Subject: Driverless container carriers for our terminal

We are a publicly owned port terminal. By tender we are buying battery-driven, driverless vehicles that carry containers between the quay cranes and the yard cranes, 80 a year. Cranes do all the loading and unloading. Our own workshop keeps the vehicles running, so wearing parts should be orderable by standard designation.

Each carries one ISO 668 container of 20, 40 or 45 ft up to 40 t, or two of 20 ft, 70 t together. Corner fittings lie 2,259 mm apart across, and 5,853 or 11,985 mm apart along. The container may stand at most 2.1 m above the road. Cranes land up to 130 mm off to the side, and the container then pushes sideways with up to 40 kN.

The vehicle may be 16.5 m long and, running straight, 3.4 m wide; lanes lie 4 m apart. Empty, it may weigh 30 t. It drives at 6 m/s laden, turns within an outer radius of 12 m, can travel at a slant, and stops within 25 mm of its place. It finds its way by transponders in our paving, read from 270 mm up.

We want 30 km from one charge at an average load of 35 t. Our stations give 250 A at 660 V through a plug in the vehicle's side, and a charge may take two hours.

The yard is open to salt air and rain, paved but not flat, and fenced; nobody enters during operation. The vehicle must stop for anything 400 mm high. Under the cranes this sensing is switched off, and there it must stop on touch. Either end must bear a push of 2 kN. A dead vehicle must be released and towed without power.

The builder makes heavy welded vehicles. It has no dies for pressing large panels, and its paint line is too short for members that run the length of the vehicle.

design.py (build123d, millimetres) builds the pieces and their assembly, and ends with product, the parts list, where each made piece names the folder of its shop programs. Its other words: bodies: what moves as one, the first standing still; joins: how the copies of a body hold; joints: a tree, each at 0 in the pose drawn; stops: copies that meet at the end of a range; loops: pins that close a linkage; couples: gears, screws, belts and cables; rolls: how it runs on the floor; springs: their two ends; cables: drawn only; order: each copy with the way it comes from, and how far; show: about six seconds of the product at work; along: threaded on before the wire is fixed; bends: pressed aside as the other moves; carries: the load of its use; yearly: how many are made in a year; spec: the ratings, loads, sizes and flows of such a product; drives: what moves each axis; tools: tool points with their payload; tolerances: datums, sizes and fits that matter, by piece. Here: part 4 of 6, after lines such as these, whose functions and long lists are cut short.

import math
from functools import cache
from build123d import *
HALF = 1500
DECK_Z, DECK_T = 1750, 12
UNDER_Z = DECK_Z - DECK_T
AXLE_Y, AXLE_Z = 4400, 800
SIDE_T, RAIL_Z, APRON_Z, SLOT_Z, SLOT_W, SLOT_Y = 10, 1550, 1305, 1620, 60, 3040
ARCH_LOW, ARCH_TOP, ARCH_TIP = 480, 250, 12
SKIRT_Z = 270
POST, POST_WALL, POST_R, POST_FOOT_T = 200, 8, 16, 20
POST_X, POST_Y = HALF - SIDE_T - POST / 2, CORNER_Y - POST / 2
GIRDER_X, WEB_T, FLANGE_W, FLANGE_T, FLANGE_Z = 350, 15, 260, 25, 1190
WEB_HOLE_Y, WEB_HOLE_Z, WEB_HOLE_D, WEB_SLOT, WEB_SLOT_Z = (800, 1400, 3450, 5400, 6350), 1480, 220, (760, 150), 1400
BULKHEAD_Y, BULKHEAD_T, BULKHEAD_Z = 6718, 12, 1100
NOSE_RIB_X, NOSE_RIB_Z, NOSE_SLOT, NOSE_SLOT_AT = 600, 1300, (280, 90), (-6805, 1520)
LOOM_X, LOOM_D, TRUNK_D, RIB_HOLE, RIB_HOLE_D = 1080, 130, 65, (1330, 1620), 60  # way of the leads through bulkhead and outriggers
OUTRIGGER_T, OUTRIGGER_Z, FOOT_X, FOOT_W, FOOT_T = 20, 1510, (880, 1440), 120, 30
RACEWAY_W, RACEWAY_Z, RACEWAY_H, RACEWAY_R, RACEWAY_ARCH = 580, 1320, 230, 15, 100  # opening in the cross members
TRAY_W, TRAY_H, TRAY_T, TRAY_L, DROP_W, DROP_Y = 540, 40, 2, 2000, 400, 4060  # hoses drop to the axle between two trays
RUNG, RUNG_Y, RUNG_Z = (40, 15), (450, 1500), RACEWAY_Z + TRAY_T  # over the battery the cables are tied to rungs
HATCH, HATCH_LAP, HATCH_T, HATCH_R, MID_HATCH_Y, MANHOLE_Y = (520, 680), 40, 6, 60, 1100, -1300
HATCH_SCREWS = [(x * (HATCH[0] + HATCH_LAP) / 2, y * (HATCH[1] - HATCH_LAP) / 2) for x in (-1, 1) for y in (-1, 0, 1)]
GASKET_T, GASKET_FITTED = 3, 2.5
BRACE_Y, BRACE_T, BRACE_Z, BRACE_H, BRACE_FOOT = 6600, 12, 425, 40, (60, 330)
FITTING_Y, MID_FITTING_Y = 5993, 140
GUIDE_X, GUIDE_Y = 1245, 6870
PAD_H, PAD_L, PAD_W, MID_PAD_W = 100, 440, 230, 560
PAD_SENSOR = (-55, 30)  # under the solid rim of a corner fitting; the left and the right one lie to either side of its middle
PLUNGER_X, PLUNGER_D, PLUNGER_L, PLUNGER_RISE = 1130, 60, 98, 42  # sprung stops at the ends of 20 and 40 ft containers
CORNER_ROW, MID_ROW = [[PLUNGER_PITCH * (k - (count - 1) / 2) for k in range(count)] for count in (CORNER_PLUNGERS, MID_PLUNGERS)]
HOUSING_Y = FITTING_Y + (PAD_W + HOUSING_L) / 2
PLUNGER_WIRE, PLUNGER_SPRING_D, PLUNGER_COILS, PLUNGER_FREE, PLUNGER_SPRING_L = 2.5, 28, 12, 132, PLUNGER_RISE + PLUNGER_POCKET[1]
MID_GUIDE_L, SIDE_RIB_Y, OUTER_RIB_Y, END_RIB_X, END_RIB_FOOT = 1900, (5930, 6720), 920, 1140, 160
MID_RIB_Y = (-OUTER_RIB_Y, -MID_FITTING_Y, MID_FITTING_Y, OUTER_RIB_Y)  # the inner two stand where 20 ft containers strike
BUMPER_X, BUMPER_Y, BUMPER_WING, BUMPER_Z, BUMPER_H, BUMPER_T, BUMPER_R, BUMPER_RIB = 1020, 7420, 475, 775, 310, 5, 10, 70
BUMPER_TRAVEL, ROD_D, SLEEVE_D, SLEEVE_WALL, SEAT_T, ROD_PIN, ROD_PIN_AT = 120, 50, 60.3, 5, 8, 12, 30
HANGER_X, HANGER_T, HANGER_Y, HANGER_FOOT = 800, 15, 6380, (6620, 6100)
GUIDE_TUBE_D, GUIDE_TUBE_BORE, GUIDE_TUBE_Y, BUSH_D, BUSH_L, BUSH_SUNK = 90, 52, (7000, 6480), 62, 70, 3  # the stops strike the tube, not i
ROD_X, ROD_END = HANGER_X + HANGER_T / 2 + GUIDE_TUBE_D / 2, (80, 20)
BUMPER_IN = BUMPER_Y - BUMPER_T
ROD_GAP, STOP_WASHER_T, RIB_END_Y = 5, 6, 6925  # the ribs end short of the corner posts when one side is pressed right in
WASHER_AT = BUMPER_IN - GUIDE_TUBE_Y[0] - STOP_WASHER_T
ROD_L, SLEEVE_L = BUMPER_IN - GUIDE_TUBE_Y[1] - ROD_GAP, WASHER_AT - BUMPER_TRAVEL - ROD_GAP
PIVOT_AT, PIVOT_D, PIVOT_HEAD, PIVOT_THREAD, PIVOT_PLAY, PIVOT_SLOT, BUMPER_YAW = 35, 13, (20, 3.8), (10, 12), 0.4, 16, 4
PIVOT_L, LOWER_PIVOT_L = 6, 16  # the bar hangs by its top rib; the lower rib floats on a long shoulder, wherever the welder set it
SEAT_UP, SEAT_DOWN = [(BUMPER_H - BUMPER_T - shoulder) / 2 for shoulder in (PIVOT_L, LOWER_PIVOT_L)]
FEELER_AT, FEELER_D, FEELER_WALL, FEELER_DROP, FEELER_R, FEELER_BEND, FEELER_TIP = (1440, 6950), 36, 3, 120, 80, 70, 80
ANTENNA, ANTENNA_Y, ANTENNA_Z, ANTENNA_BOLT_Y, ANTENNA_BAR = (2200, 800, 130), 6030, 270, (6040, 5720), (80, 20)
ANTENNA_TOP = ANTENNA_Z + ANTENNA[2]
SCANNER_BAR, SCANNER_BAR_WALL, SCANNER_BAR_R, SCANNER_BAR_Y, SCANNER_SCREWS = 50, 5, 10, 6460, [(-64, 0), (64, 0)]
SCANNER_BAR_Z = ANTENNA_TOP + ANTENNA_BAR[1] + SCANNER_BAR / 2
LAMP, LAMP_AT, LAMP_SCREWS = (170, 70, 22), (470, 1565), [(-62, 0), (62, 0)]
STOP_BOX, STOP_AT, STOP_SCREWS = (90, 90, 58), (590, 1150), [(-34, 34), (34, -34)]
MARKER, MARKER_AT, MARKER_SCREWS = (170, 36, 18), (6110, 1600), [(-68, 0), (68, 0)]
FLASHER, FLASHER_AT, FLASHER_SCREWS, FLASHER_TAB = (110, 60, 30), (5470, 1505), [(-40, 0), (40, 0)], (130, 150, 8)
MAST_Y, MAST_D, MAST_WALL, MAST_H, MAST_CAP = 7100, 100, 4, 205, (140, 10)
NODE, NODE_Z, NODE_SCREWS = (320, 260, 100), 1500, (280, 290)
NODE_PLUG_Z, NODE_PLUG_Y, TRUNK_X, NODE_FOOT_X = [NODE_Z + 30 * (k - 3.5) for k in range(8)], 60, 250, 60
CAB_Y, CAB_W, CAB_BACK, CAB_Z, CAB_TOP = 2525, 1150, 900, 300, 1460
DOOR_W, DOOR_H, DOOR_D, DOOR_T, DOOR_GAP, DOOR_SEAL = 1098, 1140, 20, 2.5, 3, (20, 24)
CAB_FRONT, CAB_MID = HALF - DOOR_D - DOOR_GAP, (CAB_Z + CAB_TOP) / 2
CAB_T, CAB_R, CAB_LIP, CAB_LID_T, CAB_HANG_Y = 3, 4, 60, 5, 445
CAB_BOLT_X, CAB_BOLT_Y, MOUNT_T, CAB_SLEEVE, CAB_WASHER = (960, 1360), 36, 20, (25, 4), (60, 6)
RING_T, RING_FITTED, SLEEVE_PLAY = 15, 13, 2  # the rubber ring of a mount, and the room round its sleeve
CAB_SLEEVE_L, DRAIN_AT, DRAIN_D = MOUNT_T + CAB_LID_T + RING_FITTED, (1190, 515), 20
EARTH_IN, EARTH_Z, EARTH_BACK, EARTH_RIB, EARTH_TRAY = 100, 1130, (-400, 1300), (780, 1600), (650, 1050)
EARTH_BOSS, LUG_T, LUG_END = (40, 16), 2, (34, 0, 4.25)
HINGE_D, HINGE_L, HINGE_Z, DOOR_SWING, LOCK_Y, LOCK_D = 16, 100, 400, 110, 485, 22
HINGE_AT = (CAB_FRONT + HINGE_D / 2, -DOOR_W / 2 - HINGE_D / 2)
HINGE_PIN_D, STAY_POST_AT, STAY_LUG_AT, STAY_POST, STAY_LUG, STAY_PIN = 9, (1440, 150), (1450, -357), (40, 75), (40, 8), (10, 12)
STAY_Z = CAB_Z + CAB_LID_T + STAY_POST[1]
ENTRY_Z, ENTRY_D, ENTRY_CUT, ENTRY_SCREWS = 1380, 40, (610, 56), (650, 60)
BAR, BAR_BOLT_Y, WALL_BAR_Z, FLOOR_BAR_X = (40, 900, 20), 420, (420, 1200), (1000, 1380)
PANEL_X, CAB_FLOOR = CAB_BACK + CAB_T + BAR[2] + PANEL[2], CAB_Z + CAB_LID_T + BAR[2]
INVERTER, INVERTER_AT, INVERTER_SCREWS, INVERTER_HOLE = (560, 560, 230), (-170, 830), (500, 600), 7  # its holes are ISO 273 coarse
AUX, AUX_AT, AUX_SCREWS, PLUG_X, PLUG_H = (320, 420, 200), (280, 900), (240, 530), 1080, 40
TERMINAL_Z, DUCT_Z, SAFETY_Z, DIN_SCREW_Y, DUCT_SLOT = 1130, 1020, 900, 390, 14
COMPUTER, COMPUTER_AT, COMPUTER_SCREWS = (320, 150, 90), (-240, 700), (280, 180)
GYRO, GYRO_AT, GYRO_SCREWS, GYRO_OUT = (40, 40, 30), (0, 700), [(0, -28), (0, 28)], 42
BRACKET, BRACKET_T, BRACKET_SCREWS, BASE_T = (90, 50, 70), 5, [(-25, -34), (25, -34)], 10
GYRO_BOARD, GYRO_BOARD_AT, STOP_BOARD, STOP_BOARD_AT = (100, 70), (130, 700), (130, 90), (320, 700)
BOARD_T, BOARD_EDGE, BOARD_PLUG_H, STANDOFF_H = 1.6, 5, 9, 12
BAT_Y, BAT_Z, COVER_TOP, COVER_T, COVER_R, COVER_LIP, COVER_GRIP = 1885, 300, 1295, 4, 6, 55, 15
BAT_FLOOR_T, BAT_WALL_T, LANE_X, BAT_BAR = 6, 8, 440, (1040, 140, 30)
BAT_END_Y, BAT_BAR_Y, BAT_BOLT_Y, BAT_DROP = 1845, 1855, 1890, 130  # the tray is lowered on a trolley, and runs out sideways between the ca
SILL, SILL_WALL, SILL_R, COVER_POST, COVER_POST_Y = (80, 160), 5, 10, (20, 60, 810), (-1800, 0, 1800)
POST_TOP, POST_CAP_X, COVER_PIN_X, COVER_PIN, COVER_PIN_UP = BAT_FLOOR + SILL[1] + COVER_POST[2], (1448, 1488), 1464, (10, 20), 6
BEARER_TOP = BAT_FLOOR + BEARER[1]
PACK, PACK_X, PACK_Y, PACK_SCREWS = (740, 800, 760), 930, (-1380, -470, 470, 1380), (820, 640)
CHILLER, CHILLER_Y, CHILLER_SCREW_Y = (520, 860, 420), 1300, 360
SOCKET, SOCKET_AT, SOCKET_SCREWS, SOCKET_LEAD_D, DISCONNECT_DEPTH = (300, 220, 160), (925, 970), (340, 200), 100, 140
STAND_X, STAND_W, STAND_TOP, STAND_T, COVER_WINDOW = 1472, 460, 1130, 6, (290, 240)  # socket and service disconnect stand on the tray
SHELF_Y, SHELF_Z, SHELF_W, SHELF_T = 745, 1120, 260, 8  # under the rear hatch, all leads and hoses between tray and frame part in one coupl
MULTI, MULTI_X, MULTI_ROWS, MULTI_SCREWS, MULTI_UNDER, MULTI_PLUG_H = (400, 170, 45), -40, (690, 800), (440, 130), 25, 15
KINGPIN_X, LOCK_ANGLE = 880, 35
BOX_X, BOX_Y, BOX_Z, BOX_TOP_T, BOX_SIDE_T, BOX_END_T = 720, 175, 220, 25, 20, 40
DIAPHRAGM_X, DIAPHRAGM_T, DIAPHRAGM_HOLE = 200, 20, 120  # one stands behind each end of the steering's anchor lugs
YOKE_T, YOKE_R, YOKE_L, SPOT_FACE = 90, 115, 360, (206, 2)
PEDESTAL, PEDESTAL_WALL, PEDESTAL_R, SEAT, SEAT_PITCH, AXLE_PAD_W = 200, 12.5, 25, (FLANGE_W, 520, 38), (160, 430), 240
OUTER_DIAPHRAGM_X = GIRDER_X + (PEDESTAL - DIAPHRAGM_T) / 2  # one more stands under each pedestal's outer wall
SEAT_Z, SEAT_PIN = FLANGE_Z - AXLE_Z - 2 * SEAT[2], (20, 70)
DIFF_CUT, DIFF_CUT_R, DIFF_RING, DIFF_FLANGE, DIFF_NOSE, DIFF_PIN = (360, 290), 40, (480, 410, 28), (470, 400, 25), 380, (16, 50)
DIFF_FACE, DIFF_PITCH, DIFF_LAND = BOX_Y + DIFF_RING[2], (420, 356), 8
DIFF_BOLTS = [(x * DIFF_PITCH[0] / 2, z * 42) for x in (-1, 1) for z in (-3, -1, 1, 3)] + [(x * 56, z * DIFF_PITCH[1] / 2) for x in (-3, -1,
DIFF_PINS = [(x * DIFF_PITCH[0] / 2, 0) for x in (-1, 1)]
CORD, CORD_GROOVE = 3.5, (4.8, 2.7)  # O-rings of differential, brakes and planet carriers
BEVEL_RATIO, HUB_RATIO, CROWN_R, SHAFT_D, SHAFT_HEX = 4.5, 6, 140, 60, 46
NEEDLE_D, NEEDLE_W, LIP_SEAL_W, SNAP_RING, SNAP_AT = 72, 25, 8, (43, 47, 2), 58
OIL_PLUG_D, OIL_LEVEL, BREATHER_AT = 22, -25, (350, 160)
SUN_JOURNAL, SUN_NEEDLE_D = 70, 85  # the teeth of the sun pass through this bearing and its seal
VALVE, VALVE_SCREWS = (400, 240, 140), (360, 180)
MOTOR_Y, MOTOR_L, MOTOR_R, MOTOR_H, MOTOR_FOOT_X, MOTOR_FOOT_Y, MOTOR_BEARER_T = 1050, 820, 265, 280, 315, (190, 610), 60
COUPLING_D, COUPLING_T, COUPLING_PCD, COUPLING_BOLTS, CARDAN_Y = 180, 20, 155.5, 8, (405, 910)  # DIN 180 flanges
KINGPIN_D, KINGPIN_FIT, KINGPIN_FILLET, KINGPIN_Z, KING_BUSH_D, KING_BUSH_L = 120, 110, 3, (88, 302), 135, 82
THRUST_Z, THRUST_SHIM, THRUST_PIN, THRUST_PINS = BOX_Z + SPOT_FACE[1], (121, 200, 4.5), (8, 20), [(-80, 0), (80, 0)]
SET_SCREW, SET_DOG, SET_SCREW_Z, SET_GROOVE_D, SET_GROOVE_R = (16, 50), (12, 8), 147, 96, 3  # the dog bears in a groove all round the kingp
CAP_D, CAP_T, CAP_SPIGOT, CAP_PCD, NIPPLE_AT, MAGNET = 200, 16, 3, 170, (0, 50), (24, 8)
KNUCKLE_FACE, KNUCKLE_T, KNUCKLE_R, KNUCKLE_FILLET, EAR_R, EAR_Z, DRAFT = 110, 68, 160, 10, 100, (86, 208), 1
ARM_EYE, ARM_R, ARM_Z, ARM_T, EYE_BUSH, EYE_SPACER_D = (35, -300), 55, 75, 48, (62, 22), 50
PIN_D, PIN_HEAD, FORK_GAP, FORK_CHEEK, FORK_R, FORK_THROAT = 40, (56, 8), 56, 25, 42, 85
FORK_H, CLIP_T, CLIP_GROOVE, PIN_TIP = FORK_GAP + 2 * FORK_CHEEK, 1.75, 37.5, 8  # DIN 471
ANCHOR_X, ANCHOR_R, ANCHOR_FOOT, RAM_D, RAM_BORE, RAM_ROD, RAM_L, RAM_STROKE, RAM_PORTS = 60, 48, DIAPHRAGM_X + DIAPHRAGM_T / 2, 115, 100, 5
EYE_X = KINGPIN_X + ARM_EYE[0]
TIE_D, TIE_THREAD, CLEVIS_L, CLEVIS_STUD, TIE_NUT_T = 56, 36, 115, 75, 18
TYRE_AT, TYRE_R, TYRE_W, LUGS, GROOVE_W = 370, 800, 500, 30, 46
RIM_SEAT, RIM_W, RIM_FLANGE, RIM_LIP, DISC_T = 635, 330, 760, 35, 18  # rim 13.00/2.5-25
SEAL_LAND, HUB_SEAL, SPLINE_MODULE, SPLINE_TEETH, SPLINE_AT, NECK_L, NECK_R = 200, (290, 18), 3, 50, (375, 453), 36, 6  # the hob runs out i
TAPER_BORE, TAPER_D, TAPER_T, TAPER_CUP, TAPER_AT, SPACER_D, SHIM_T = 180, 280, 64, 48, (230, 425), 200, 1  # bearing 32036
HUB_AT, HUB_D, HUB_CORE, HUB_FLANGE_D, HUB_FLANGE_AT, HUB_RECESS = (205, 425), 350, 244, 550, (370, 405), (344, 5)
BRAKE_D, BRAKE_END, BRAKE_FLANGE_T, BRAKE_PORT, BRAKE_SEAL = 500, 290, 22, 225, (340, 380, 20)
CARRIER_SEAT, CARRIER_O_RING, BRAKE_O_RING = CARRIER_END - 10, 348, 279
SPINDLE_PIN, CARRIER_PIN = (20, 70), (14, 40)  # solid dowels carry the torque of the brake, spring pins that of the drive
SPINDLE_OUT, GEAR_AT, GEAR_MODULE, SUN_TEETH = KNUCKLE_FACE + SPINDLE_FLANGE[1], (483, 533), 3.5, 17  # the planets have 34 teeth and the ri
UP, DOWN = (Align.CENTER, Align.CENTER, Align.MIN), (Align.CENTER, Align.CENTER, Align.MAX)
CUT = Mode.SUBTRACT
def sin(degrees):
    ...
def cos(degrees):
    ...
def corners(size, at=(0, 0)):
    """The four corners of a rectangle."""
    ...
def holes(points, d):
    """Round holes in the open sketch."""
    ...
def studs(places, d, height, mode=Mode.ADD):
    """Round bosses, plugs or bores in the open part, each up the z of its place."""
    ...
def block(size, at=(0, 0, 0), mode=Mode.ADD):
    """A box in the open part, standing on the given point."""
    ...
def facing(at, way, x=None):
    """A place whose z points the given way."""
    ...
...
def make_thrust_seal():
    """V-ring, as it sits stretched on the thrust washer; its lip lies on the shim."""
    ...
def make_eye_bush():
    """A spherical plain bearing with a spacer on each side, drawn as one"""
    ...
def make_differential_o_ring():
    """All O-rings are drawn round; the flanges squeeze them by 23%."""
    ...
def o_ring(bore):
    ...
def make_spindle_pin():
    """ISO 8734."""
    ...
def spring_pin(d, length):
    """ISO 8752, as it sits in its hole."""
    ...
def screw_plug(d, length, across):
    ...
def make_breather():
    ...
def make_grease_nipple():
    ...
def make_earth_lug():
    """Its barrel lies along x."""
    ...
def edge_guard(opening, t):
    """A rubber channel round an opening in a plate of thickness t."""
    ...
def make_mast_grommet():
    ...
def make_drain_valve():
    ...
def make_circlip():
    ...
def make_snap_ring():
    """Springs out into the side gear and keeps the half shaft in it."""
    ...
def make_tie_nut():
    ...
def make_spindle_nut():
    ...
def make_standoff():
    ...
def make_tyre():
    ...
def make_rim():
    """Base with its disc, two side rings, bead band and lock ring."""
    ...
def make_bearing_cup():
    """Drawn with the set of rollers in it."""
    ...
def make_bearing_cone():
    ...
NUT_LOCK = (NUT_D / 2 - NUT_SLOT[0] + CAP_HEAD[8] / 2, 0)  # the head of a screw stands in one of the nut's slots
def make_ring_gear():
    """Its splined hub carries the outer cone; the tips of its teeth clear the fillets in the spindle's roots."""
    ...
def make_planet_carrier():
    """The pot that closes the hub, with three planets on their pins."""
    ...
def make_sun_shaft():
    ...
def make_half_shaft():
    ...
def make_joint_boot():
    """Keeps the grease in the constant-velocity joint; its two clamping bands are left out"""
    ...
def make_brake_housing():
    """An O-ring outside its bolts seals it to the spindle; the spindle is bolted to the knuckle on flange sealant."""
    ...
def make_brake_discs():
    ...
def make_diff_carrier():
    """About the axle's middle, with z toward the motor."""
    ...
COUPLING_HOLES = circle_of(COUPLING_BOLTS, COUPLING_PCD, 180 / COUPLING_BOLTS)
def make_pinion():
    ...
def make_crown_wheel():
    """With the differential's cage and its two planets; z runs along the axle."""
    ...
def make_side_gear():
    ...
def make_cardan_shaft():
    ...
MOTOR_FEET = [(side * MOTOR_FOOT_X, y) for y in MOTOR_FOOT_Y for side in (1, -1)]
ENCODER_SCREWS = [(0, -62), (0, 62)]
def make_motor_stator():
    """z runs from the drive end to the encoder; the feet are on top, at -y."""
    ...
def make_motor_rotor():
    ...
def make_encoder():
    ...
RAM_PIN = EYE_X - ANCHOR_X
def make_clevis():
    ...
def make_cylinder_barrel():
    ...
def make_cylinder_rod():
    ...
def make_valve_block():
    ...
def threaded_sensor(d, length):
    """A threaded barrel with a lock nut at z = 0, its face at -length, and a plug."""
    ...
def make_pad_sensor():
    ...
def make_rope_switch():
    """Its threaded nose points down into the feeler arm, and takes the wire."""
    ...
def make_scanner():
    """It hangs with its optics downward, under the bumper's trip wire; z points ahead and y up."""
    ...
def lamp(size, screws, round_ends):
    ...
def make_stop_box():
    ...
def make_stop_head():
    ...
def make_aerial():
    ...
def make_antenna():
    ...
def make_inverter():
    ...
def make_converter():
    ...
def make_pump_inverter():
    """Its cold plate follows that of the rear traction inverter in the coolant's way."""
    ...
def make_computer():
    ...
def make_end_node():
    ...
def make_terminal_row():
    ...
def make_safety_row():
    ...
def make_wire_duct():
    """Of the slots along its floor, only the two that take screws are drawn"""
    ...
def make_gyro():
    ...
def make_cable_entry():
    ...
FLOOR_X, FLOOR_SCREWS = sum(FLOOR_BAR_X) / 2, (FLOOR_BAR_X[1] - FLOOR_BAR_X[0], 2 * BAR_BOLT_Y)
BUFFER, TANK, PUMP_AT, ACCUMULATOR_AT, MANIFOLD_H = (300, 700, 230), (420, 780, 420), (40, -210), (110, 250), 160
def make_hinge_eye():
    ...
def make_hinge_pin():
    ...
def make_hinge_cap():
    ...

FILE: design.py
def stay_length(swing):
    """From the post to the lug, with the door open by that angle."""
    return (Vector(HINGE_AT) + (Vector(STAY_LUG_AT) - Vector(HINGE_AT)).rotate(Axis.Z, -swing) - Vector(STAY_POST_AT)).length


STAY_L, STAY_W, STAY_BAR, STAY_PEG, STAY_SLACK = stay_length(0), 24, (16, 6), (60, 6), 3
STAY_STROKE = stay_length(DOOR_SWING) - STAY_L


def stay_eye(x):
    """An eye of the door stay in the open part."""
    studs([(x, 0, 0.1)], STAY_W, STAY_PIN[1] - 0.2)
    studs([(x, 0)], STAY_PIN[0] + 0.1, STAY_PIN[1], CUT)


def make_stay_sleeve():
    """x runs from the post to the door. The slot's end stops the door; the latch that holds it there is left out"""
    (at, peg), end = STAY_PEG, STAY_L - 30
    with BuildPart() as sleeve:
        block((end, STAY_W, STAY_PIN[1] - 0.2), (end / 2, 0, 0.1))
        stay_eye(0)
        block((end, STAY_BAR[0] + 0.2, STAY_BAR[1] + 0.2), (end / 2 + 20, 0, (STAY_PIN[1] - STAY_BAR[1]) / 2 - 0.1), CUT)
        with BuildSketch(Plane.XY.offset(STAY_PIN[1] / 2)):
            with Locations((at + (STAY_STROKE - STAY_SLACK) / 2, 0)):
                SlotOverall(STAY_STROKE + STAY_SLACK + peg, peg + 0.2)
        extrude(amount=STAY_PIN[1], mode=CUT)
    return sleeve.part


def make_stay_slide():
    (at, peg), start = STAY_PEG, 30
    with BuildPart() as slide:
        block((STAY_L - start, *STAY_BAR), ((STAY_L + start) / 2, 0, (STAY_PIN[1] - STAY_BAR[1]) / 2))
        stay_eye(STAY_L)
        studs([(at, 0, STAY_PIN[1] / 2)], peg, STAY_PIN[1] / 2)
    return slide.part


LOCK_GRIP, TONGUE_T = HALF - CAB_FRONT + CAB_T, 4


def make_lock_body():
    with BuildPart() as body:
        Cylinder(16, 5, align=UP)
        Cylinder(LOCK_D / 2, LOCK_GRIP - 0.2, align=DOWN)
        studs([(0, 0, -LOCK_GRIP)], 12.1, 2 * LOCK_GRIP, CUT)
    return body.part


def make_lock_nut():
    with BuildPart() as nut:
        with BuildSketch(Plane.XY.offset(-DOOR_T)):
            RegularPolygon(13.5, 6, major_radius=False)
            holes([(0, 0)], LOCK_D)
        extrude(amount=-5)
    return nut.part


def make_lock_handle():
    with BuildPart() as handle:
        studs([(0, 0, -LOCK_GRIP)], 12, LOCK_GRIP + 6)
        block((14, 70, 14), (0, 0, 5.1))
        block((8, 8, TONGUE_T), (0, 0, 0.5 - LOCK_GRIP - TONGUE_T))
        studs([(0, 0, -LOCK_GRIP - TONGUE_T)], 6, 18, CUT)
    return handle.part


def make_lock_tongue():
    """Its leading edge is bent back as a ramp, which draws the door onto its seal."""
    ramp = [(-9, 0), (-10, 0), (-26, -5)]
    with BuildPart() as tongue:
        with BuildSketch(Plane.YZ.offset(18)):
            with Locations((0, -LOCK_GRIP)):
                Polygon(*ramp, *[(y, z - TONGUE_T) for y, z in reversed(ramp)], align=None)
        extrude(amount=24)
        with BuildSketch(Plane.XY.offset(-LOCK_GRIP)):
            with Locations((20, 0)):
                SlotOverall(60, 20)
            Rectangle(8.05, 8.05, mode=CUT)
        extrude(amount=-TONGUE_T)
    return tongue.part


def make_door_seal():
    """Drawn at its free height; the shut door squeezes it by a seventh."""
    width, height = DOOR_SEAL
    with BuildPart() as seal:
        with BuildSketch(Plane.XY.offset(-DOOR_T)):
            RectangleRounded(DOOR_W - 16, DOOR_H - 50, 10 + width)
            RectangleRounded(DOOR_W - 16 - 2 * width, DOOR_H - 50 - 2 * width, 10, mode=CUT)
        extrude(amount=-height)
    return seal.part


# ======== Where the copies lie ========
HALF_TURN, FLIP = Rot(0, 0, 180), Rot(0, 180, 0)
ENDS, SIDES = [Location(), HALF_TURN], (1, -1)
OUT, BACK = Rot(0, 90, 0), Rot(-90, 0, 0)  # turn a piece's z to +x, and to +y


def within(frames, *places):
    """Each of the places in each of the frames."""
    return [frame * place for frame in frames for place in places]


def spots(points, z=0):
    return [Pos(x, y, z) for x, y in points]


def pair(x, y, z):
    return [Pos(side * x, y, z) for side in SIDES]


def ribs_at(*stations):
    return [Pos(0, end * y, 0) * turn for y in stations for end in (-1, 1) for turn in ENDS]


AXLES = within(ENDS, Pos(0, -AXLE_Y, AXLE_Z))
KNUCKLES = within(AXLES, Pos(KINGPIN_X, 0, 0), Pos(-KINGPIN_X, 0, 0) * FLIP)
WHEELS = within(KNUCKLES, OUT)
PINS = within(AXLES, *[Pos(side * KINGPIN_X, 0, 0) * Rot(0, 0, 90 - 90 * side) * ear for side in SIDES for ear in EARS])  # upper, lower
THRUSTS = within(PINS, Pos(0, 0, THRUST_Z) * FLIP)
SET_SCREWS = within(PINS, facing((0, SET_GROOVE_D / 2, SET_SCREW_Z), Y))
CAPS = within(PINS, Pos(0, 0, BOX_Z + YOKE_T))
SHAFT_WAYS = within(AXLES, OUT, FLIP * OUT)
AXLE_ENDS = within(SHAFT_WAYS, Pos(0, 0, BOX_X))
SEATS = within(AXLES, *pair(GIRDER_X, 0, SEAT_Z))
INPUTS = within(AXLES, BACK)
MOTORS = within(INPUTS, Pos(0, 0, MOTOR_Y))
VALVES = within(AXLES, Pos(0, 0, BOX_Z))
RAMS = within(AXLES, Pos(ANCHOR_X, ARM_EYE[1], ARM_Z), Pos(-ANCHOR_X, ARM_EYE[1], ARM_Z) * HALF_TURN)
RAM_EYES = within(RAMS, Pos(RAM_PIN, 0, 0))
TIES = within(AXLES, Pos(0, ARM_EYE[1], -ARM_Z))
TIE_EYES = within(TIES, Pos(EYE_X, 0, 0), HALF_TURN * Pos(EYE_X, 0, 0))
LINK_PINS = within(RAMS + RAM_EYES, Pos(0, 0, FORK_H / 2)) + within(TIE_EYES, FLIP * Pos(0, 0, FORK_H / 2))

OUTRIGGERS = ribs_at(*CROSS_Y)
RODS = within(ENDS, *[Pos(side * ROD_X, -BUMPER_IN, BUMPER_Z) * BACK for side in SIDES])
TUBES = within(RODS, Pos(0, 0, BUMPER_IN - GUIDE_TUBE_Y[0]))
TUBE_L = GUIDE_TUBE_Y[0] - GUIDE_TUBE_Y[1]
ROD_STARTS = within(RODS, Pos(0, 0, ROD_GAP))
PIVOTS, LOWER_PIVOTS = within(RODS, facing((0, -SEAT_UP, PIVOT_AT), -Y)), within(RODS, facing((0, SEAT_DOWN, PIVOT_AT), Y))
SCANNERS = within(ENDS, facing((0, -SCANNER_BAR_Y - SCANNER_BAR / 2, SCANNER_BAR_Z), -Y, X))
FEELERS = within(ENDS, *[Pos(side * FEELER_AT[0], -FEELER_AT[1], BUMPER_Z - BUMPER_H / 2) * Rot(0, 0, 90 - 90 * side) for side in SIDES])
FEELER_CAPS = within(FEELERS, facing(FEELER_END, (-sin(FEELER_BEND), 0, -cos(FEELER_BEND))))
ROPE_SWITCHES = within(FEELERS, Pos(0, 0, BUMPER_T) * Rot(0, 0, 45))
BUMPER_SWITCHES = within(ENDS, *[facing((side * (HANGER_X - HANGER_T / 2), ROD_END[1] / 2 - GUIDE_TUBE_Y[1], BUMPER_Z), -X * side) for side in SIDES])
ANTENNAS = within(ENDS, Pos(0, -ANTENNA_Y, ANTENNA_Z))
LAMPS = within(ENDS, *[wing_place(side, *LAMP_AT) for side in SIDES])
STOPS = within(ENDS, *[wing_place(side, *STOP_AT) for side in SIDES])
MARKERS = within(ENDS, *[facing((side * HALF, -MARKER_AT[0], MARKER_AT[1]), X * side, Y * side) for side in SIDES])
FLASHERS = within(ENDS, *[facing((side * (HALF - SIDE_T), -FLASHER_AT[0], FLASHER_AT[1]), X * side, Y * side) for side in SIDES])
MASTS = within(ENDS, Pos(0, -MAST_Y, DECK_Z))
NODES = within(ENDS, facing((0, -BULKHEAD_Y - BULKHEAD_T, NODE_Z), -Y, X))
HATCHWAYS = within(ENDS, Pos(0, -CAB_Y, DECK_Z), Pos(0, -MID_HATCH_Y, DECK_Z))
HATCHES, MANHOLE = within(HATCHWAYS, Pos(0, 0, GASKET_FITTED)), Pos(0, MANHOLE_Y, BAT_Z) * FLIP
PADS = within(ENDS, *[Pos(side * GUIDE_X, -FITTING_Y, DECK_Z) * Rot(0, 0, 90 - 90 * side) for side in SIDES])
PAD_SENSORS = within(PADS, Pos(*PAD_SENSOR, PAD_H - 2))
HOUSINGS = within(ENDS, *pair(PLUNGER_X, -HOUSING_Y, DECK_Z))
PLUNGERS = within(HOUSINGS, *[Pos(0, y) for y in CORNER_ROW]) + within(ENDS, *[Pos(PLUNGER_X, y, DECK_Z) for y in MID_ROW])
MITRE_GAP = 0.1

CABINETS = within(ENDS, Pos(0, -CAB_Y, 0), Pos(0, -CAB_Y, 0) * HALF_TURN)  # control, front drive, hydraulics, rear drive
CONTROL, HYDRAULIC, DRIVES = CABINETS[0], CABINETS[2], CABINETS[1::2]
CAB_MOUNTS = within(CABINETS, *spots(CAB_BOLTS, CAB_TOP - CAB_LID_T - RING_FITTED))
PANELS = within(CABINETS, facing((PANEL_X, 0, 0), X, Y))
CONTROL_PANEL, DRIVE_PANELS = PANELS[0], PANELS[1::2]
GYRO_PLACE = CONTROL_PANEL * Pos(*GYRO_AT)
DOORS = within(CABINETS, facing((HALF, 0, CAB_MID), X, Y))
LOCKS = within(DOORS, Pos(LOCK_Y, 0, 0))

HINGES = within(CABINETS, *[Pos(*HINGE_AT, CAB_MID + z) for z in (-HINGE_Z, HINGE_Z)])
STAYS = within(CABINETS, facing((*STAY_POST_AT, STAY_Z), Z, Vector(STAY_LUG_AT) - Vector(STAY_POST_AT)))
STAY_POSTS, STAY_LUGS = within(CABINETS, Pos(*STAY_POST_AT, STAY_Z - STAY_POST[1])), within(CABINETS, Pos(*STAY_LUG_AT, STAY_Z))
ENTRIES = within(CABINETS, facing((CAB_BACK, 0, ENTRY_Z), X, Y))
FLOORS = within([CONTROL, HYDRAULIC], Pos(FLOOR_X, 0, CAB_FLOOR))
TANK_LID = FLOORS[1] * Pos(0, 0, TANK[2])
PACKS = within(ENDS, *[Pos(PACK_X, y, BEARER_TOP) for y in PACK_Y])
LANE_UNITS, MULTI_PLACE = [Pos(0, 0, BEARER_TOP), Pos(0, CHILLER_Y, BEARER_TOP)], Pos(MULTI_X, SHELF_Y, SHELF_Z)
SOCKET_PLACE, DISCONNECT_PLACE = STANDS = [facing((-STAND_X, y, z), -X, -Y) for y, z in STAND_SPOTS]
POST_CAPS = within(ENDS, *[Pos(0, y, POST_TOP) for y in COVER_POST_Y])

# Earth straps, by their two bosses: each door to its cabinet, each cabinet to the frame, and the battery tray to the frame
ON_RIB = (EARTH_RIB[0], OUTRIGGER_T / 2 - CAB_HANG_Y, EARTH_RIB[1])
STRAP_ENDS = [((CAB_FRONT - EARTH_IN, CAB_T - CAB_W / 2, EARTH_Z), Y), ((HALF - DOOR_T, EARTH_IN - DOOR_W / 2, EARTH_Z), -X), ((CAB_BACK, *EARTH_BACK), -X), (ON_RIB, Y)]
EARTHS = within(CABINETS, *[facing(at, out, -Z) for at, out in STRAP_ENDS])
EARTHS += [facing((EARTH_TRAY[0], -BAT_END_Y, EARTH_TRAY[1]), -Y, -Z), CONTROL * Pos(0, 2 * CAB_HANG_Y) * facing(ON_RIB, Y, -Z)]
EARTH_LUGS = within(EARTHS, Pos(0, 0, EARTH_BOSS[1]))

WEB_GUARDS = within(ENDS, *[facing((side * GIRDER_X, -CAB_Y, WEB_SLOT_Z), X * side, Y) for side in SIDES])
RACEWAY_GUARDS = within(ENDS, facing((0, -MID_FITTING_Y, RACEWAY_Z + RACEWAY_H / 2), -Y, X))
NOSE_GUARDS = within(ENDS, *[facing((side * NOSE_RIB_X, *NOSE_SLOT_AT), X * side, Z) for side in SIDES])
LOOM_GUARDS, TRUNK_GUARDS = [within(ENDS, *[facing((side * x, -BULKHEAD_Y - BULKHEAD_T / 2, z), -Y) for side in SIDES]) for x, z in ((LOOM_X, NODE_PLUG_Z[6]), (TRUNK_X, NODE_PLUG_Z[0]))]
LEAD_GUARDS = within(ENDS, *[facing((side * RIB_HOLE[0], -FITTING_Y, RIB_HOLE[1]), Y) for side in SIDES])
SOCKET_GUARDS = [facing((-LANE_X, y, z), X) for y, z in STAND_SPOTS]


def at_each(places, piece):
    return [place * piece for place in places]


if __name__ == "__main__":
    assembly = Compound(children=[
        Pos(0, 0, UNDER_Z) * make_mid_deck(),  # Mid deck-1
        *at_each(within(ENDS, Pos(0, 0, UNDER_Z)), make_end_deck()),  # End deck
        *at_each(pair(GIRDER_X, 0, 0), make_girder_web()),  # Girder web
        *at_each(pair(GIRDER_X, 0, FLANGE_Z), make_girder_flange()),  # Girder flange
        *at_each(within(ENDS, *pair(GIRDER_X, 0, 0)), make_tow_lug()),  # Tow lug
        *at_each(within(ENDS, *[Pos(0, -y, 0) for y in (*CROSS_Y, AXLE_Y)]), make_cross_member()),  # Cross member
        *at_each(OUTRIGGERS, make_outrigger()),  # Outrigger
        *at_each(within(OUTRIGGERS, Pos(0, 0, OUTRIGGER_Z - FOOT_T)), make_outrigger_foot()),  # Outrigger foot
        *at_each(ribs_at(AXLE_Y - ARCH_LOW, AXLE_Y + ARCH_LOW), make_arch_rib()),  # Arch rib
        *at_each(ribs_at(AXLE_Y), make_seat_stiffener()),  # Seat stiffener
        *at_each(within(ENDS, *[Pos(0, inward * (DROP_W + TRAY_L) / 2 - DROP_Y, RACEWAY_Z) for inward in (1, -1)]), make_cable_tray()),  # Cable tray
        *at_each(within(ENDS, *[Pos(0, -y, RUNG_Z) for y in RUNG_Y]), make_cable_rung()),  # Cable rung
        *at_each(within(ENDS, Pos(0, -BULKHEAD_Y, 0)), make_bulkhead()),  # Bulkhead
        *at_each(within(ENDS, *pair(NOSE_RIB_X, 0, 0)), make_nose_rib()),  # Nose rib
        *at_each(within(ENDS, *pair(POST_X, -POST_Y, SKIRT_Z + POST_FOOT_T)), make_corner_post()),  # Corner post
        *at_each(within(ENDS, *pair(POST_X, -POST_Y, SKIRT_Z)), make_post_foot()),  # Post foot
        *at_each(within(ENDS, *within([Pos(0, -BRACE_Y, 0)], *ENDS)), make_post_brace()),  # Post brace
        *at_each(pair(HALF - SIDE_T / 2, 0, 0), make_side_rail()),  # Side rail
        *at_each(within(ENDS, *pair(HALF - SIDE_T / 2, 0, 0)), make_corner_skirt()),  # Corner skirt
        *at_each(ENDS, make_end_panel()),  # End panel
        *at_each(FLASHERS, make_flasher_tab()),  # Flasher tab
        *at_each(within(ENDS, *pair(HANGER_X, 0, 0)), make_hanger()),  # Hanger
        *at_each(within(ENDS, *pair(HANGER_X, 0, ANTENNA_TOP)), make_antenna_bar()),  # Antenna bar
        *at_each(within(ENDS, Pos(0, -SCANNER_BAR_Y, SCANNER_BAR_Z)), make_scanner_bar()),  # Scanner bar
        *at_each(TUBES, make_guide_tube()),  # Guide tube
        *at_each(within(AXLES, *[Pos(0, MOTOR_Y + y, MOTOR_H) for y in MOTOR_FOOT_Y]), make_motor_bearer()),  # Motor bearer
        *at_each(within(MASTS, Pos(0, 0, -DECK_T)), make_mast()),  # Mast
        *at_each(within(MASTS, Pos(0, 0, MAST_H)), make_mast_cap()),  # Mast cap
        *at_each(PADS, make_corner_pad()),  # Corner pad
        *at_each(within(ENDS, Pos(GUIDE_X, 0, DECK_Z)), make_mid_pad()),  # Mid pad
        *at_each(HOUSINGS, make_plunger_housing()),  # Plunger housing
        *at_each(PLUNGERS, make_plunger_spring()),  # Plunger spring
        *at_each(within(PLUNGERS, Pos(0, 0, PLUNGER_RISE)), make_plunger()),  # Plunger
        *at_each(within(PLUNGERS, Pos(0, 0, PLUNGER_SPRING_L) * FLIP), shoulder_screw((16, PLUNGER_SPRING_L + DECK_T), (24, 11), (12, 18), 8)),  # Plunger screw
        *at_each(within(ENDS, Pos(GUIDE_X, MITRE_GAP - GUIDE_Y, DECK_Z)), make_side_guide_left()),  # Side guide left
        *at_each(within(ENDS, Pos(-GUIDE_X, MITRE_GAP - GUIDE_Y, DECK_Z) * HALF_TURN), make_side_guide_right()),  # Side guide right
        *at_each(within(ENDS, Pos(GUIDE_X - MITRE_GAP, -GUIDE_Y, DECK_Z) * Rot(0, 0, -90)), make_end_guide_left()),  # End guide left
        *at_each(within(ENDS, Pos(MITRE_GAP - GUIDE_X, -GUIDE_Y, DECK_Z) * Rot(0, 0, -90)), make_end_guide_right()),  # End guide right
        *at_each(within(ENDS, Pos(GUIDE_X, 0, DECK_Z)), make_mid_guide()),  # Mid guide
        *at_each(within(ENDS, *[Pos(0, -y, 0) * turn * Pos(GUIDE_X, 0, DECK_Z) for turn in ENDS for y in SIDE_RIB_Y]), make_side_rib()),  # Side rib
        *at_each(within(within(ENDS, *pair(END_RIB_X, -GUIDE_Y, DECK_Z)), Rot(0, 0, -90)), make_end_rib()),  # End rib
        *at_each(within(ENDS, *[Pos(GUIDE_X, y, DECK_Z) for y in MID_RIB_Y]), make_mid_rib()),  # Mid rib
        *at_each([*HATCHES, MANHOLE], make_hatch()),  # Hatch
        *at_each(HATCHWAYS, make_hatch_gasket()),  # Hatch gasket
        *at_each(within(HATCHES, *spots(HATCH_SCREWS, HATCH_T)), button_screw(10, 20)),  # Hatch screw
        *at_each(within([MANHOLE], *spots(HATCH_SCREWS, HATCH_T)), button_screw(10, 25)),  # Manhole screw
        *at_each(WEB_GUARDS, edge_guard(SlotOverall(*WEB_SLOT), WEB_T)),  # Web guard
        *at_each(RACEWAY_GUARDS, edge_guard(raceway(), WEB_T)),  # Raceway guard
        *at_each(NOSE_GUARDS, edge_guard(SlotOverall(*NOSE_SLOT), BULKHEAD_T)),  # Nose guard
        *at_each(LOOM_GUARDS, edge_guard(Circle(LOOM_D / 2), BULKHEAD_T)),  # Loom grommet
        *at_each(TRUNK_GUARDS, edge_guard(Circle(TRUNK_D / 2), BULKHEAD_T)),  # Trunk grommet
        *at_each(LEAD_GUARDS, edge_guard(Circle(RIB_HOLE_D / 2), OUTRIGGER_T)),  # Lead grommet
        *at_each(SOCKET_GUARDS, edge_guard(Circle(SOCKET_LEAD_D / 2), BAT_WALL_T)),  # Socket grommet
        *at_each(within(MASTS, Pos(0, 0, -DECK_T)), make_mast_grommet()),  # Mast grommet
        *at_each(EARTHS, plain_ring(8, *EARTH_BOSS)),  # Earth boss
        *at_each(EARTH_LUGS, make_earth_lug()),  # Earth lug
        *at_each(within(EARTH_LUGS, Pos(0, 0, LUG_T)), hex_bolt(8, 16)),  # Earth bolt

        *at_each(within(ENDS, Pos(0, 0, BUMPER_Z)), make_bumper_face()),  # Bumper face
        *at_each(within(ENDS, Pos(0, 0, BUMPER_Z - (BUMPER_H - BUMPER_T) / 2)), make_bumper_rib()),  # Bumper rib
        *at_each(within(ENDS, Pos(0, 0, BUMPER_Z + (BUMPER_H - BUMPER_T) / 2)), make_bumper_top_rib()),  # Bumper top rib
        *at_each(within(RODS, Pos(0, 0, BUMPER_RIB)), make_spring_seat()),  # Spring seat
        *at_each(PIVOTS, shoulder_screw((PIVOT_D, PIVOT_L), PIVOT_HEAD, PIVOT_THREAD, 0)),  # Pivot screw
        *at_each(LOWER_PIVOTS, shoulder_screw((PIVOT_D, LOWER_PIVOT_L), PIVOT_HEAD, PIVOT_THREAD, 0)),  # Lower pivot screw
        *at_each(ROD_STARTS, make_rod_sleeve()),  # Rod sleeve
        *at_each(FEELERS, make_feeler_arm()),  # Feeler arm
        *at_each(FEELER_CAPS, make_feeler_cap()),  # Feeler cap
        *at_each(ROPE_SWITCHES, make_rope_switch()),  # Rope switch
        *at_each(ROD_STARTS, make_bumper_rod()),  # Bumper rod
        *at_each(within(ROD_STARTS, Pos(-30, 0, ROD_PIN_AT) * OUT), spring_pin(ROD_PIN, 60)),  # Rod pin
        *at_each(within(RODS, Pos(0, 0, BUMPER_RIB)), make_bumper_spring()),  # Bumper spring
        *at_each(within(RODS, Pos(0, 0, WASHER_AT)), make_stop_washer()),  # Stop washer
        *at_each(within(TUBES, Pos(0, 0, BUSH_SUNK), Pos(0, 0, TUBE_L - BUSH_SUNK - BUSH_L)), plain_ring(ROD_D + 0.04, BUSH_D, BUSH_L)),  # Rod bush
        *at_each(within(ROD_STARTS, Pos(0, 0, ROD_L)), make_rod_end()),  # Rod end
        *at_each(within(ROD_STARTS, Pos(0, 0, ROD_L + ROD_END[1])), hex_bolt(16, 45)),  # Rod bolt
        *at_each(BUMPER_SWITCHES, threaded_sensor(18, 17)),  # Bumper switch
        *at_each(ANTENNAS, make_antenna()),  # Transponder antenna
        *at_each(within(ENDS, *spots([(side * HANGER_X, -y) for side in SIDES for y in ANTENNA_BOLT_Y], ANTENNA_TOP + ANTENNA_BAR[1])), hex_bolt(12, 40)),  # Antenna bolt
        *at_each(SCANNERS, make_scanner()),  # Laser scanner
        *at_each(within(SCANNERS, *spots(SCANNER_SCREWS, 8)), cap_screw(6, 16)),  # Scanner screw
        *at_each(LAMPS, lamp(LAMP, LAMP_SCREWS, 34)),  # Head lamp
        *at_each(MARKERS, lamp(MARKER, MARKER_SCREWS, 10)),  # Marker lamp
        *at_each(FLASHERS, lamp(FLASHER, FLASHER_SCREWS, 10)),  # Flasher
        *at_each(STOPS, make_stop_box()),  # Stop box
        *at_each(STOPS, make_stop_head()),  # Stop head
        *at_each([p for places, screws in ((LAMPS, LAMP_SCREWS), (MARKERS, MARKER_SCREWS), (FLASHERS, FLASHER_SCREWS), (STOPS, STOP_SCREWS)) for p in within(places, *spots(screws, 8))], cap_screw(5, 16)),  # Lamp screw
        *at_each(within(MASTS, Pos(0, 0, MAST_H + MAST_CAP[1])), make_aerial()),  # Radio aerial
        *at_each(PAD_SENSORS, make_pad_sensor()),  # Container sensor
        *at_each(NODES, make_end_node()),  # End node
        *at_each(within(NODES, *spots(corners(NODE_SCREWS), BASE_T)), hex_bolt(8, 20)),  # Node bolt

        *at_each(within(AXLES, Pos(0, 0, BOX_TOP_T / 2 - BOX_Z)), make_axle_bottom()),  # Axle bottom
        *at_each(within(AXLES, Pos(0, BOX_SIDE_T / 2 - BOX_Y, 0)), make_axle_front()),  # Axle front
        *at_each(within(AXLES, Pos(0, BOX_Y - BOX_SIDE_T / 2, 0)), make_axle_back()),  # Axle back
        *at_each(within(AXLES, Pos(0, 0, BOX_Z - BOX_TOP_T / 2)), make_axle_top()),  # Axle top
        *at_each(AXLE_ENDS, make_axle_end()),  # Axle end
        *at_each(within(AXLES, *pair(DIAPHRAGM_X, 0, 0), *pair(OUTER_DIAPHRAGM_X, 0, 0)), make_axle_diaphragm()),  # Axle diaphragm
        *at_each(within(PINS, Pos(0, 0, BOX_Z)), make_yoke_arm()),  # Yoke arm
        *at_each(within(AXLES, *pair(GIRDER_X, 0, BOX_Z)), make_pedestal()),  # Pedestal
        *at_each(SEATS, make_axle_seat()),  # Axle seat
        *at_each(within(AXLES, *[Pos(0, 0, ARM_Z + up * (FORK_GAP + FORK_CHEEK) / 2) for up in (-1, 1)]), make_anchor_lug()),  # Anchor lug
        *at_each(within(INPUTS, Pos(0, 0, BOX_Y)), make_carrier_ring()),  # Carrier ring
        *at_each(within(SEATS, Pos(0, 0, 2 * SEAT[2]) * FLIP), make_axle_pad()),  # Axle pad
        *at_each(within(within(SEATS, *spots(SEAT_BOLTS)), FLIP), hex_bolt(24, 70)),  # Axle bolt
        *at_each(within(SEATS, Pos(*SEAT_PIN_AT)), spring_pin(*SEAT_PIN)),  # Axle pin
        *at_each(within(AXLES, facing((0, 0, -BOX_Z), -Z), facing((0, -BOX_Y, OIL_LEVEL), -Y)), screw_plug(OIL_PLUG_D, 14, 19)),  # Oil plug
        *at_each(within(AXLES, facing((BREATHER_AT[0], BOX_Y, BREATHER_AT[1]), Y, Z)), make_breather()),  # Breather
        *at_each(INPUTS, make_diff_carrier()),  # Differential carrier
        *at_each(INPUTS, make_pinion()),  # Bevel pinion
        *at_each(SHAFT_WAYS[::2], make_crown_wheel()),  # Crown wheel
        *at_each(SHAFT_WAYS, make_side_gear()),  # Side gear
        *at_each(within(INPUTS, Pos(0, 0, DIFF_FACE + CORD_GROOVE[1] - CORD / 2)), make_differential_o_ring()),  # Differential O-ring
        *at_each(within(INPUTS, *spots(DIFF_BOLTS, DIFF_FACE + DIFF_FLANGE[2])), hex_bolt(16, 50)),  # Differential bolt
        *at_each(within(INPUTS, *spots(DIFF_PINS, DIFF_FACE + DIFF_FLANGE[2] - DIFF_PIN[1])), spring_pin(*DIFF_PIN)),  # Differential pin
        *at_each(within(AXLE_ENDS, Pos(0, 0, 2 - BOX_END_T)), plain_ring(SHAFT_D, NEEDLE_D, NEEDLE_W)),  # Needle bearing
        *at_each(within(AXLE_ENDS, Pos(0, 0, -2) * FLIP), lip_seal(SHAFT_D, NEEDLE_D, LIP_SEAL_W)),  # Shaft seal
        *at_each(within(PINS, Pos(0, 0, THRUST_Z) * Rot(0, 0, 90)), make_kingpin_bush()),  # Kingpin bush
        *at_each(KNUCKLES, make_knuckle()),  # Knuckle
        *at_each(within(KNUCKLES, *[Pos(*ARM_EYE, up * ARM_Z) for up in (1, -1)]), make_eye_bush()),  # Eye bush
        *at_each(THRUSTS, make_thrust_washer()),  # Thrust washer
        *at_each(THRUSTS, make_thrust_seal()),  # Thrust seal
        *at_each(within(PINS, Pos(0, 0, EAR_Z[1])), make_thrust_shim()),  # Thrust shim
        *at_each(within(PINS, *spots(THRUST_PINS, BOX_Z - 4), *spots(THRUST_PINS, EAR_Z[1] + 3 - THRUST_PIN[1])), spring_pin(*THRUST_PIN)),  # Thrust pin
        *at_each(PINS, make_kingpin()),  # Kingpin
        *at_each(SET_SCREWS, make_set_screw()),  # Set screw
        *at_each(within(PINS[::2], Pos(0, 0, KINGPIN_Z[1] - MAGNET[1])), plain_ring(0, *MAGNET)),  # Sensor magnet
        *at_each(CAPS, make_kingpin_cap()),  # Kingpin cap
        *at_each(within(CAPS, *spots(CAP_HOLES, CAP_T)), hex_bolt(12, 35)),  # Cap bolt
        *at_each(within(CAPS[::2], Pos(0, 0, CAP_T)), threaded_sensor(18, 21)),  # Angle sensor
        *at_each(within(CAPS[1::2], Pos(0, 0, CAP_T)), screw_plug(18, 12, 17)),  # Cap plug
        *at_each(within(CAPS, Pos(*NIPPLE_AT, CAP_T)), make_grease_nipple()),  # Grease nipple
        *at_each(WHEELS, make_half_shaft()),  # Half shaft
        *at_each(within(SHAFT_WAYS, Pos(0, 0, SNAP_AT)), make_snap_ring()),  # Snap ring
        *at_each(WHEELS, make_sun_shaft()),  # Sun shaft
        *at_each(WHEELS, make_joint_boot()),  # Joint boot
        *at_each(WHEELS, make_spindle()),  # Spindle
        *at_each(within(WHEELS, Pos(0, 0, NEEDLE_SEAT - NEEDLE_W)), plain_ring(SUN_JOURNAL, SUN_NEEDLE_D, NEEDLE_W)),  # Sun bearing
        *at_each(within(WHEELS, Pos(0, 0, NEEDLE_SEAT - BOX_END_T + 2)), lip_seal(SUN_JOURNAL, SUN_NEEDLE_D, LIP_SEAL_W)),  # Sun seal
        *at_each(WHEELS, make_brake_housing()),  # Brake housing
        *at_each(within(WHEELS, Pos(0, 0, SPINDLE_OUT + CORD_GROOVE[1] - CORD / 2)), o_ring(BRAKE_O_RING)),  # Brake O-ring
        *at_each(WHEELS, make_brake_discs()),  # Brake discs
        *at_each(within(WHEELS, Pos(0, 0, BRAKE_END) * FLIP), lip_seal(*BRAKE_SEAL)),  # Brake seal
        *at_each(within(WHEELS, *spots(SPINDLE_HOLES, SPINDLE_OUT + BRAKE_FLANGE_T)), cap_screw(24, 90)),  # Spindle bolt
        *at_each(within(WHEELS, *spots(SPINDLE_PINS, KNUCKLE_FACE - DOWEL_DEPTH)), make_spindle_pin()),  # Spindle pin
        *at_each(WHEELS, make_hub()),  # Hub
        *at_each(within(WHEELS, Pos(0, 0, CUP_AT[0]) * FLIP, Pos(0, 0, CUP_AT[1])), make_bearing_cup()),  # Bearing cup
        *at_each(within(WHEELS, Pos(0, 0, CUP_AT[0]) * FLIP, Pos(0, 0, CUP_AT[1])), make_bearing_cone()),  # Bearing cone
        *at_each(within(WHEELS, Pos(0, 0, CUP_AT[0] + SHIM_T)), make_bearing_spacer()),  # Bearing spacer
        *at_each(within(WHEELS, Pos(0, 0, CUP_AT[0])), plain_ring(TAPER_BORE + 0.2, SPACER_D, SHIM_T)),  # Bearing shim

        *at_each(within(WHEELS, Pos(0, 0, HUB_AT[0])), lip_seal(SEAL_LAND, *HUB_SEAL)),  # Hub seal
        *at_each(WHEELS, make_ring_gear()),  # Ring gear
        *at_each(within(WHEELS, Pos(0, 0, SPLINE_END)), make_spindle_nut()),  # Spindle nut
        *at_each(within(WHEELS, Pos(*NUT_LOCK, SPLINE_END)), cap_screw(8, 16)),  # Lock screw
        *at_each(within(WHEELS, Pos(0, 0, HUB_AT[1] + CORD_GROOVE[1] - CORD / 2)), o_ring(CARRIER_O_RING)),  # Carrier O-ring
        *at_each(WHEELS, make_planet_carrier()),  # Planet carrier
        *at_each(within(WHEELS, *spots(CARRIER_HOLES, CARRIER_SEAT)), hex_bolt(12, 140)),  # Carrier bolt
        *at_each(within(WHEELS, *spots(CARRIER_PINS, HUB_AT[1] - PIN_DEPTH)), spring_pin(*CARRIER_PIN)),  # Carrier pin
        *at_each(within(WHEELS, Pos(0, 0, TYRE_AT)), make_rim()),  # Rim
        *at_each(within(WHEELS, Pos(0, 0, TYRE_AT)), make_tyre()),  # Tyre
        *at_each(within(WHEELS, *spots(WHEEL_HOLES, HUB_FLANGE_AT[1] + DISC_T)), hex_bolt(24, 50)),  # Wheel bolt
        *at_each(within(TIES, OUT), make_tie_rod()),  # Tie rod
        *at_each(TIE_EYES, make_clevis()),  # Clevis
        *at_each(within(TIE_EYES, facing((-CLEVIS_L, 0, 0), -X)), make_tie_nut()),  # Tie nut
        *at_each(RAMS, make_cylinder_barrel()),  # Cylinder barrel
        *at_each(RAM_EYES, make_cylinder_rod()),  # Cylinder rod
        *at_each(LINK_PINS, make_link_pin()),  # Link pin
        *at_each(within(LINK_PINS, Pos(0, 0, -FORK_H - 0.45)), make_circlip()),  # Circlip
        *at_each(VALVES, make_valve_block()),  # Valve block
        *at_each(within(VALVES, *spots(corners(VALVE_SCREWS), VALVE[2])), hex_bolt(10, 160)),  # Valve bolt
        *at_each(MOTORS, make_motor_stator()),  # Motor stator
        *at_each(MOTORS, make_motor_rotor()),  # Motor rotor
        *at_each(within(MOTORS, *[facing((x, 35 - MOTOR_H, y), Y) for x, y in MOTOR_FEET]), hex_bolt(20, 70)),  # Motor bolt
        *at_each(within(MOTORS, Pos(0, 0, MOTOR_L)), make_encoder()),  # Motor encoder
        *at_each(within(MOTORS, *spots(ENCODER_SCREWS, MOTOR_L + 6)), cap_screw(6, 16)),  # Encoder screw
        *at_each(within(INPUTS, Pos(0, 0, CARDAN_Y[0])), make_cardan_shaft()),  # Cardan shaft
        *at_each(within(INPUTS, *spots(COUPLING_HOLES, CARDAN_Y[0] + 14), *within(spots(COUPLING_HOLES, CARDAN_Y[1] - 14), FLIP)), hex_bolt(14, 30)),  # Cardan bolt

        *at_each([CONTROL, *DRIVES], make_cabinet_shell()),  # Cabinet shell
        HYDRAULIC * make_vented_shell(),  # Vented shell-1
        *at_each(within(CABINETS, Pos(0, 0, CAB_Z)), make_cabinet_floor()),  # Cabinet floor
        *at_each(within(CABINETS, Pos(0, 0, CAB_TOP - CAB_LID_T)), make_cabinet_roof()),  # Cabinet roof
        *at_each(within(CABINETS, *[Pos(CAB_FRONT, 0, z) for z in (CAB_Z + CAB_LID_T + CAB_LIP / 2, CAB_TOP - CAB_LID_T - CAB_LIP / 2)]), make_cabinet_sill()),  # Cabinet sill
        *at_each(within([CONTROL, *DRIVES], *[Pos(CAB_BACK + CAB_T, 0, z) * OUT for z in WALL_BAR_Z]) + within([CONTROL, HYDRAULIC], *[Pos(x, 0, CAB_Z + CAB_LID_T) for x in FLOOR_BAR_X]), make_cabinet_bar()),  # Cabinet bar
        *at_each(within(CABINETS, *spots(CAB_BOLTS, CAB_TOP)), make_cabinet_mount()),  # Cabinet mount
        *at_each(CAB_MOUNTS, make_cabinet_sleeve()),  # Cabinet sleeve
        *at_each(CAB_MOUNTS, make_cabinet_ring()),  # Cabinet ring
        *at_each(within(CAB_MOUNTS, FLIP), make_cabinet_washer()),  # Cabinet washer
        *at_each(within(CAB_MOUNTS, FLIP * Pos(0, 0, CAB_WASHER[1])), hex_bolt(16, 70)),  # Cabinet bolt
        *at_each(within(CABINETS, Pos(*DRAIN_AT, CAB_Z)), make_drain_valve()),  # Drain valve
        *at_each(ENTRIES, make_cable_entry()),  # Cable entry
        *at_each(within(ENTRIES, *spots(corners(ENTRY_SCREWS), CAB_T)), cap_screw(6, 16)),  # Entry screw
        *at_each(DOORS, make_door()),  # Door
        *at_each(DOORS, make_door_seal()),  # Door seal
        *at_each(HINGES, make_hinge_eye()),  # Hinge eye
        *at_each(HINGES, make_hinge_pin()),  # Hinge pin
        *at_each(HINGES, make_hinge_cap()),  # Hinge cap
        *at_each(STAY_LUGS, make_stay_lug()),  # Stay lug
        *at_each(STAY_POSTS, make_stay_post()),  # Stay post
        *at_each(within(STAY_POSTS, Pos(0, 0, -CAB_LID_T) * FLIP), hex_bolt(10, 25)),  # Stay bolt
        *at_each(STAYS, make_stay_sleeve()),  # Stay sleeve
        *at_each(STAYS, make_stay_slide()),  # Stay slide
        *at_each(within(STAYS, Location(), Pos(STAY_L, 0, 0)), shoulder_screw(STAY_PIN, (16, 3.1), (8, 11), 0)),  # Stay pin
        *at_each(LOCKS, make_lock_body()),  # Lock body
        *at_each(LOCKS, make_lock_nut()),  # Lock nut
        *at_each(LOCKS, make_lock_handle()),  # Lock handle
        *at_each(LOCKS, make_lock_tongue()),  # Lock tongue
        *at_each(within(LOCKS, Pos(0, 0, -LOCK_GRIP - TONGUE_T) * FLIP), cap_screw(6, 16)),  # Tongue screw
        CONTROL_PANEL * make_control_plate(),  # Control plate-1
        *at_each(DRIVE_PANELS, make_drive_plate()),  # Drive plate
        *at_each(within([CONTROL_PANEL, *DRIVE_PANELS], *spots(PANEL_BOLTS)), hex_bolt(10, 25)),  # Plate bolt
        *at_each(within(DRIVE_PANELS, Pos(*INVERTER_AT)), make_inverter()),  # Traction inverter
        DRIVE_PANELS[0] * Pos(*AUX_AT) * make_converter(),  # Converter-1
        DRIVE_PANELS[1] * Pos(*AUX_AT) * make_pump_inverter(),  # Pump inverter-1
        CONTROL_PANEL * Pos(*COMPUTER_AT) * make_computer(),  # Vehicle computer-1
        *at_each(within(DRIVE_PANELS, *spots(corners(INVERTER_SCREWS, INVERTER_AT) + corners(AUX_SCREWS, AUX_AT), BASE_T)) + within([CONTROL_PANEL], *spots(corners(COMPUTER_SCREWS, COMPUTER_AT), BASE_T)), cap_screw(6, 16)),  # Unit screw
        CONTROL_PANEL * Pos(0, TERMINAL_Z) * make_terminal_row(),  # Terminal row-1
        CONTROL_PANEL * Pos(0, DUCT_Z) * make_wire_duct(),  # Wire duct-1
        CONTROL_PANEL * Pos(0, SAFETY_Z) * make_safety_row(),  # Safety controller-1
        *at_each(within([CONTROL_PANEL], *[Pos(*p, t) for p, t in zip(DIN_SCREWS, (1, 1, 2, 2, 1, 1))]), cap_screw(5, 8)),  # Rail screw
        GYRO_PLACE * make_gyro_bracket(),  # Gyro bracket-1
        GYRO_PLACE * GYRO_SEAT * make_gyro(),  # Gyro-1
        *at_each(within([GYRO_PLACE], *spots(BRACKET_SCREWS, BRACKET_T), *within([GYRO_SEAT], *spots(GYRO_SCREWS, 5))), cap_screw(5, 10)),  # Gyro screw
        *at_each(within([CONTROL_PANEL], *spots(STANDOFFS)), make_standoff()),  # Standoff
        CONTROL_PANEL * Pos(*GYRO_BOARD_AT, STANDOFF_H) * make_gyro_board(),  # Gyro board-1
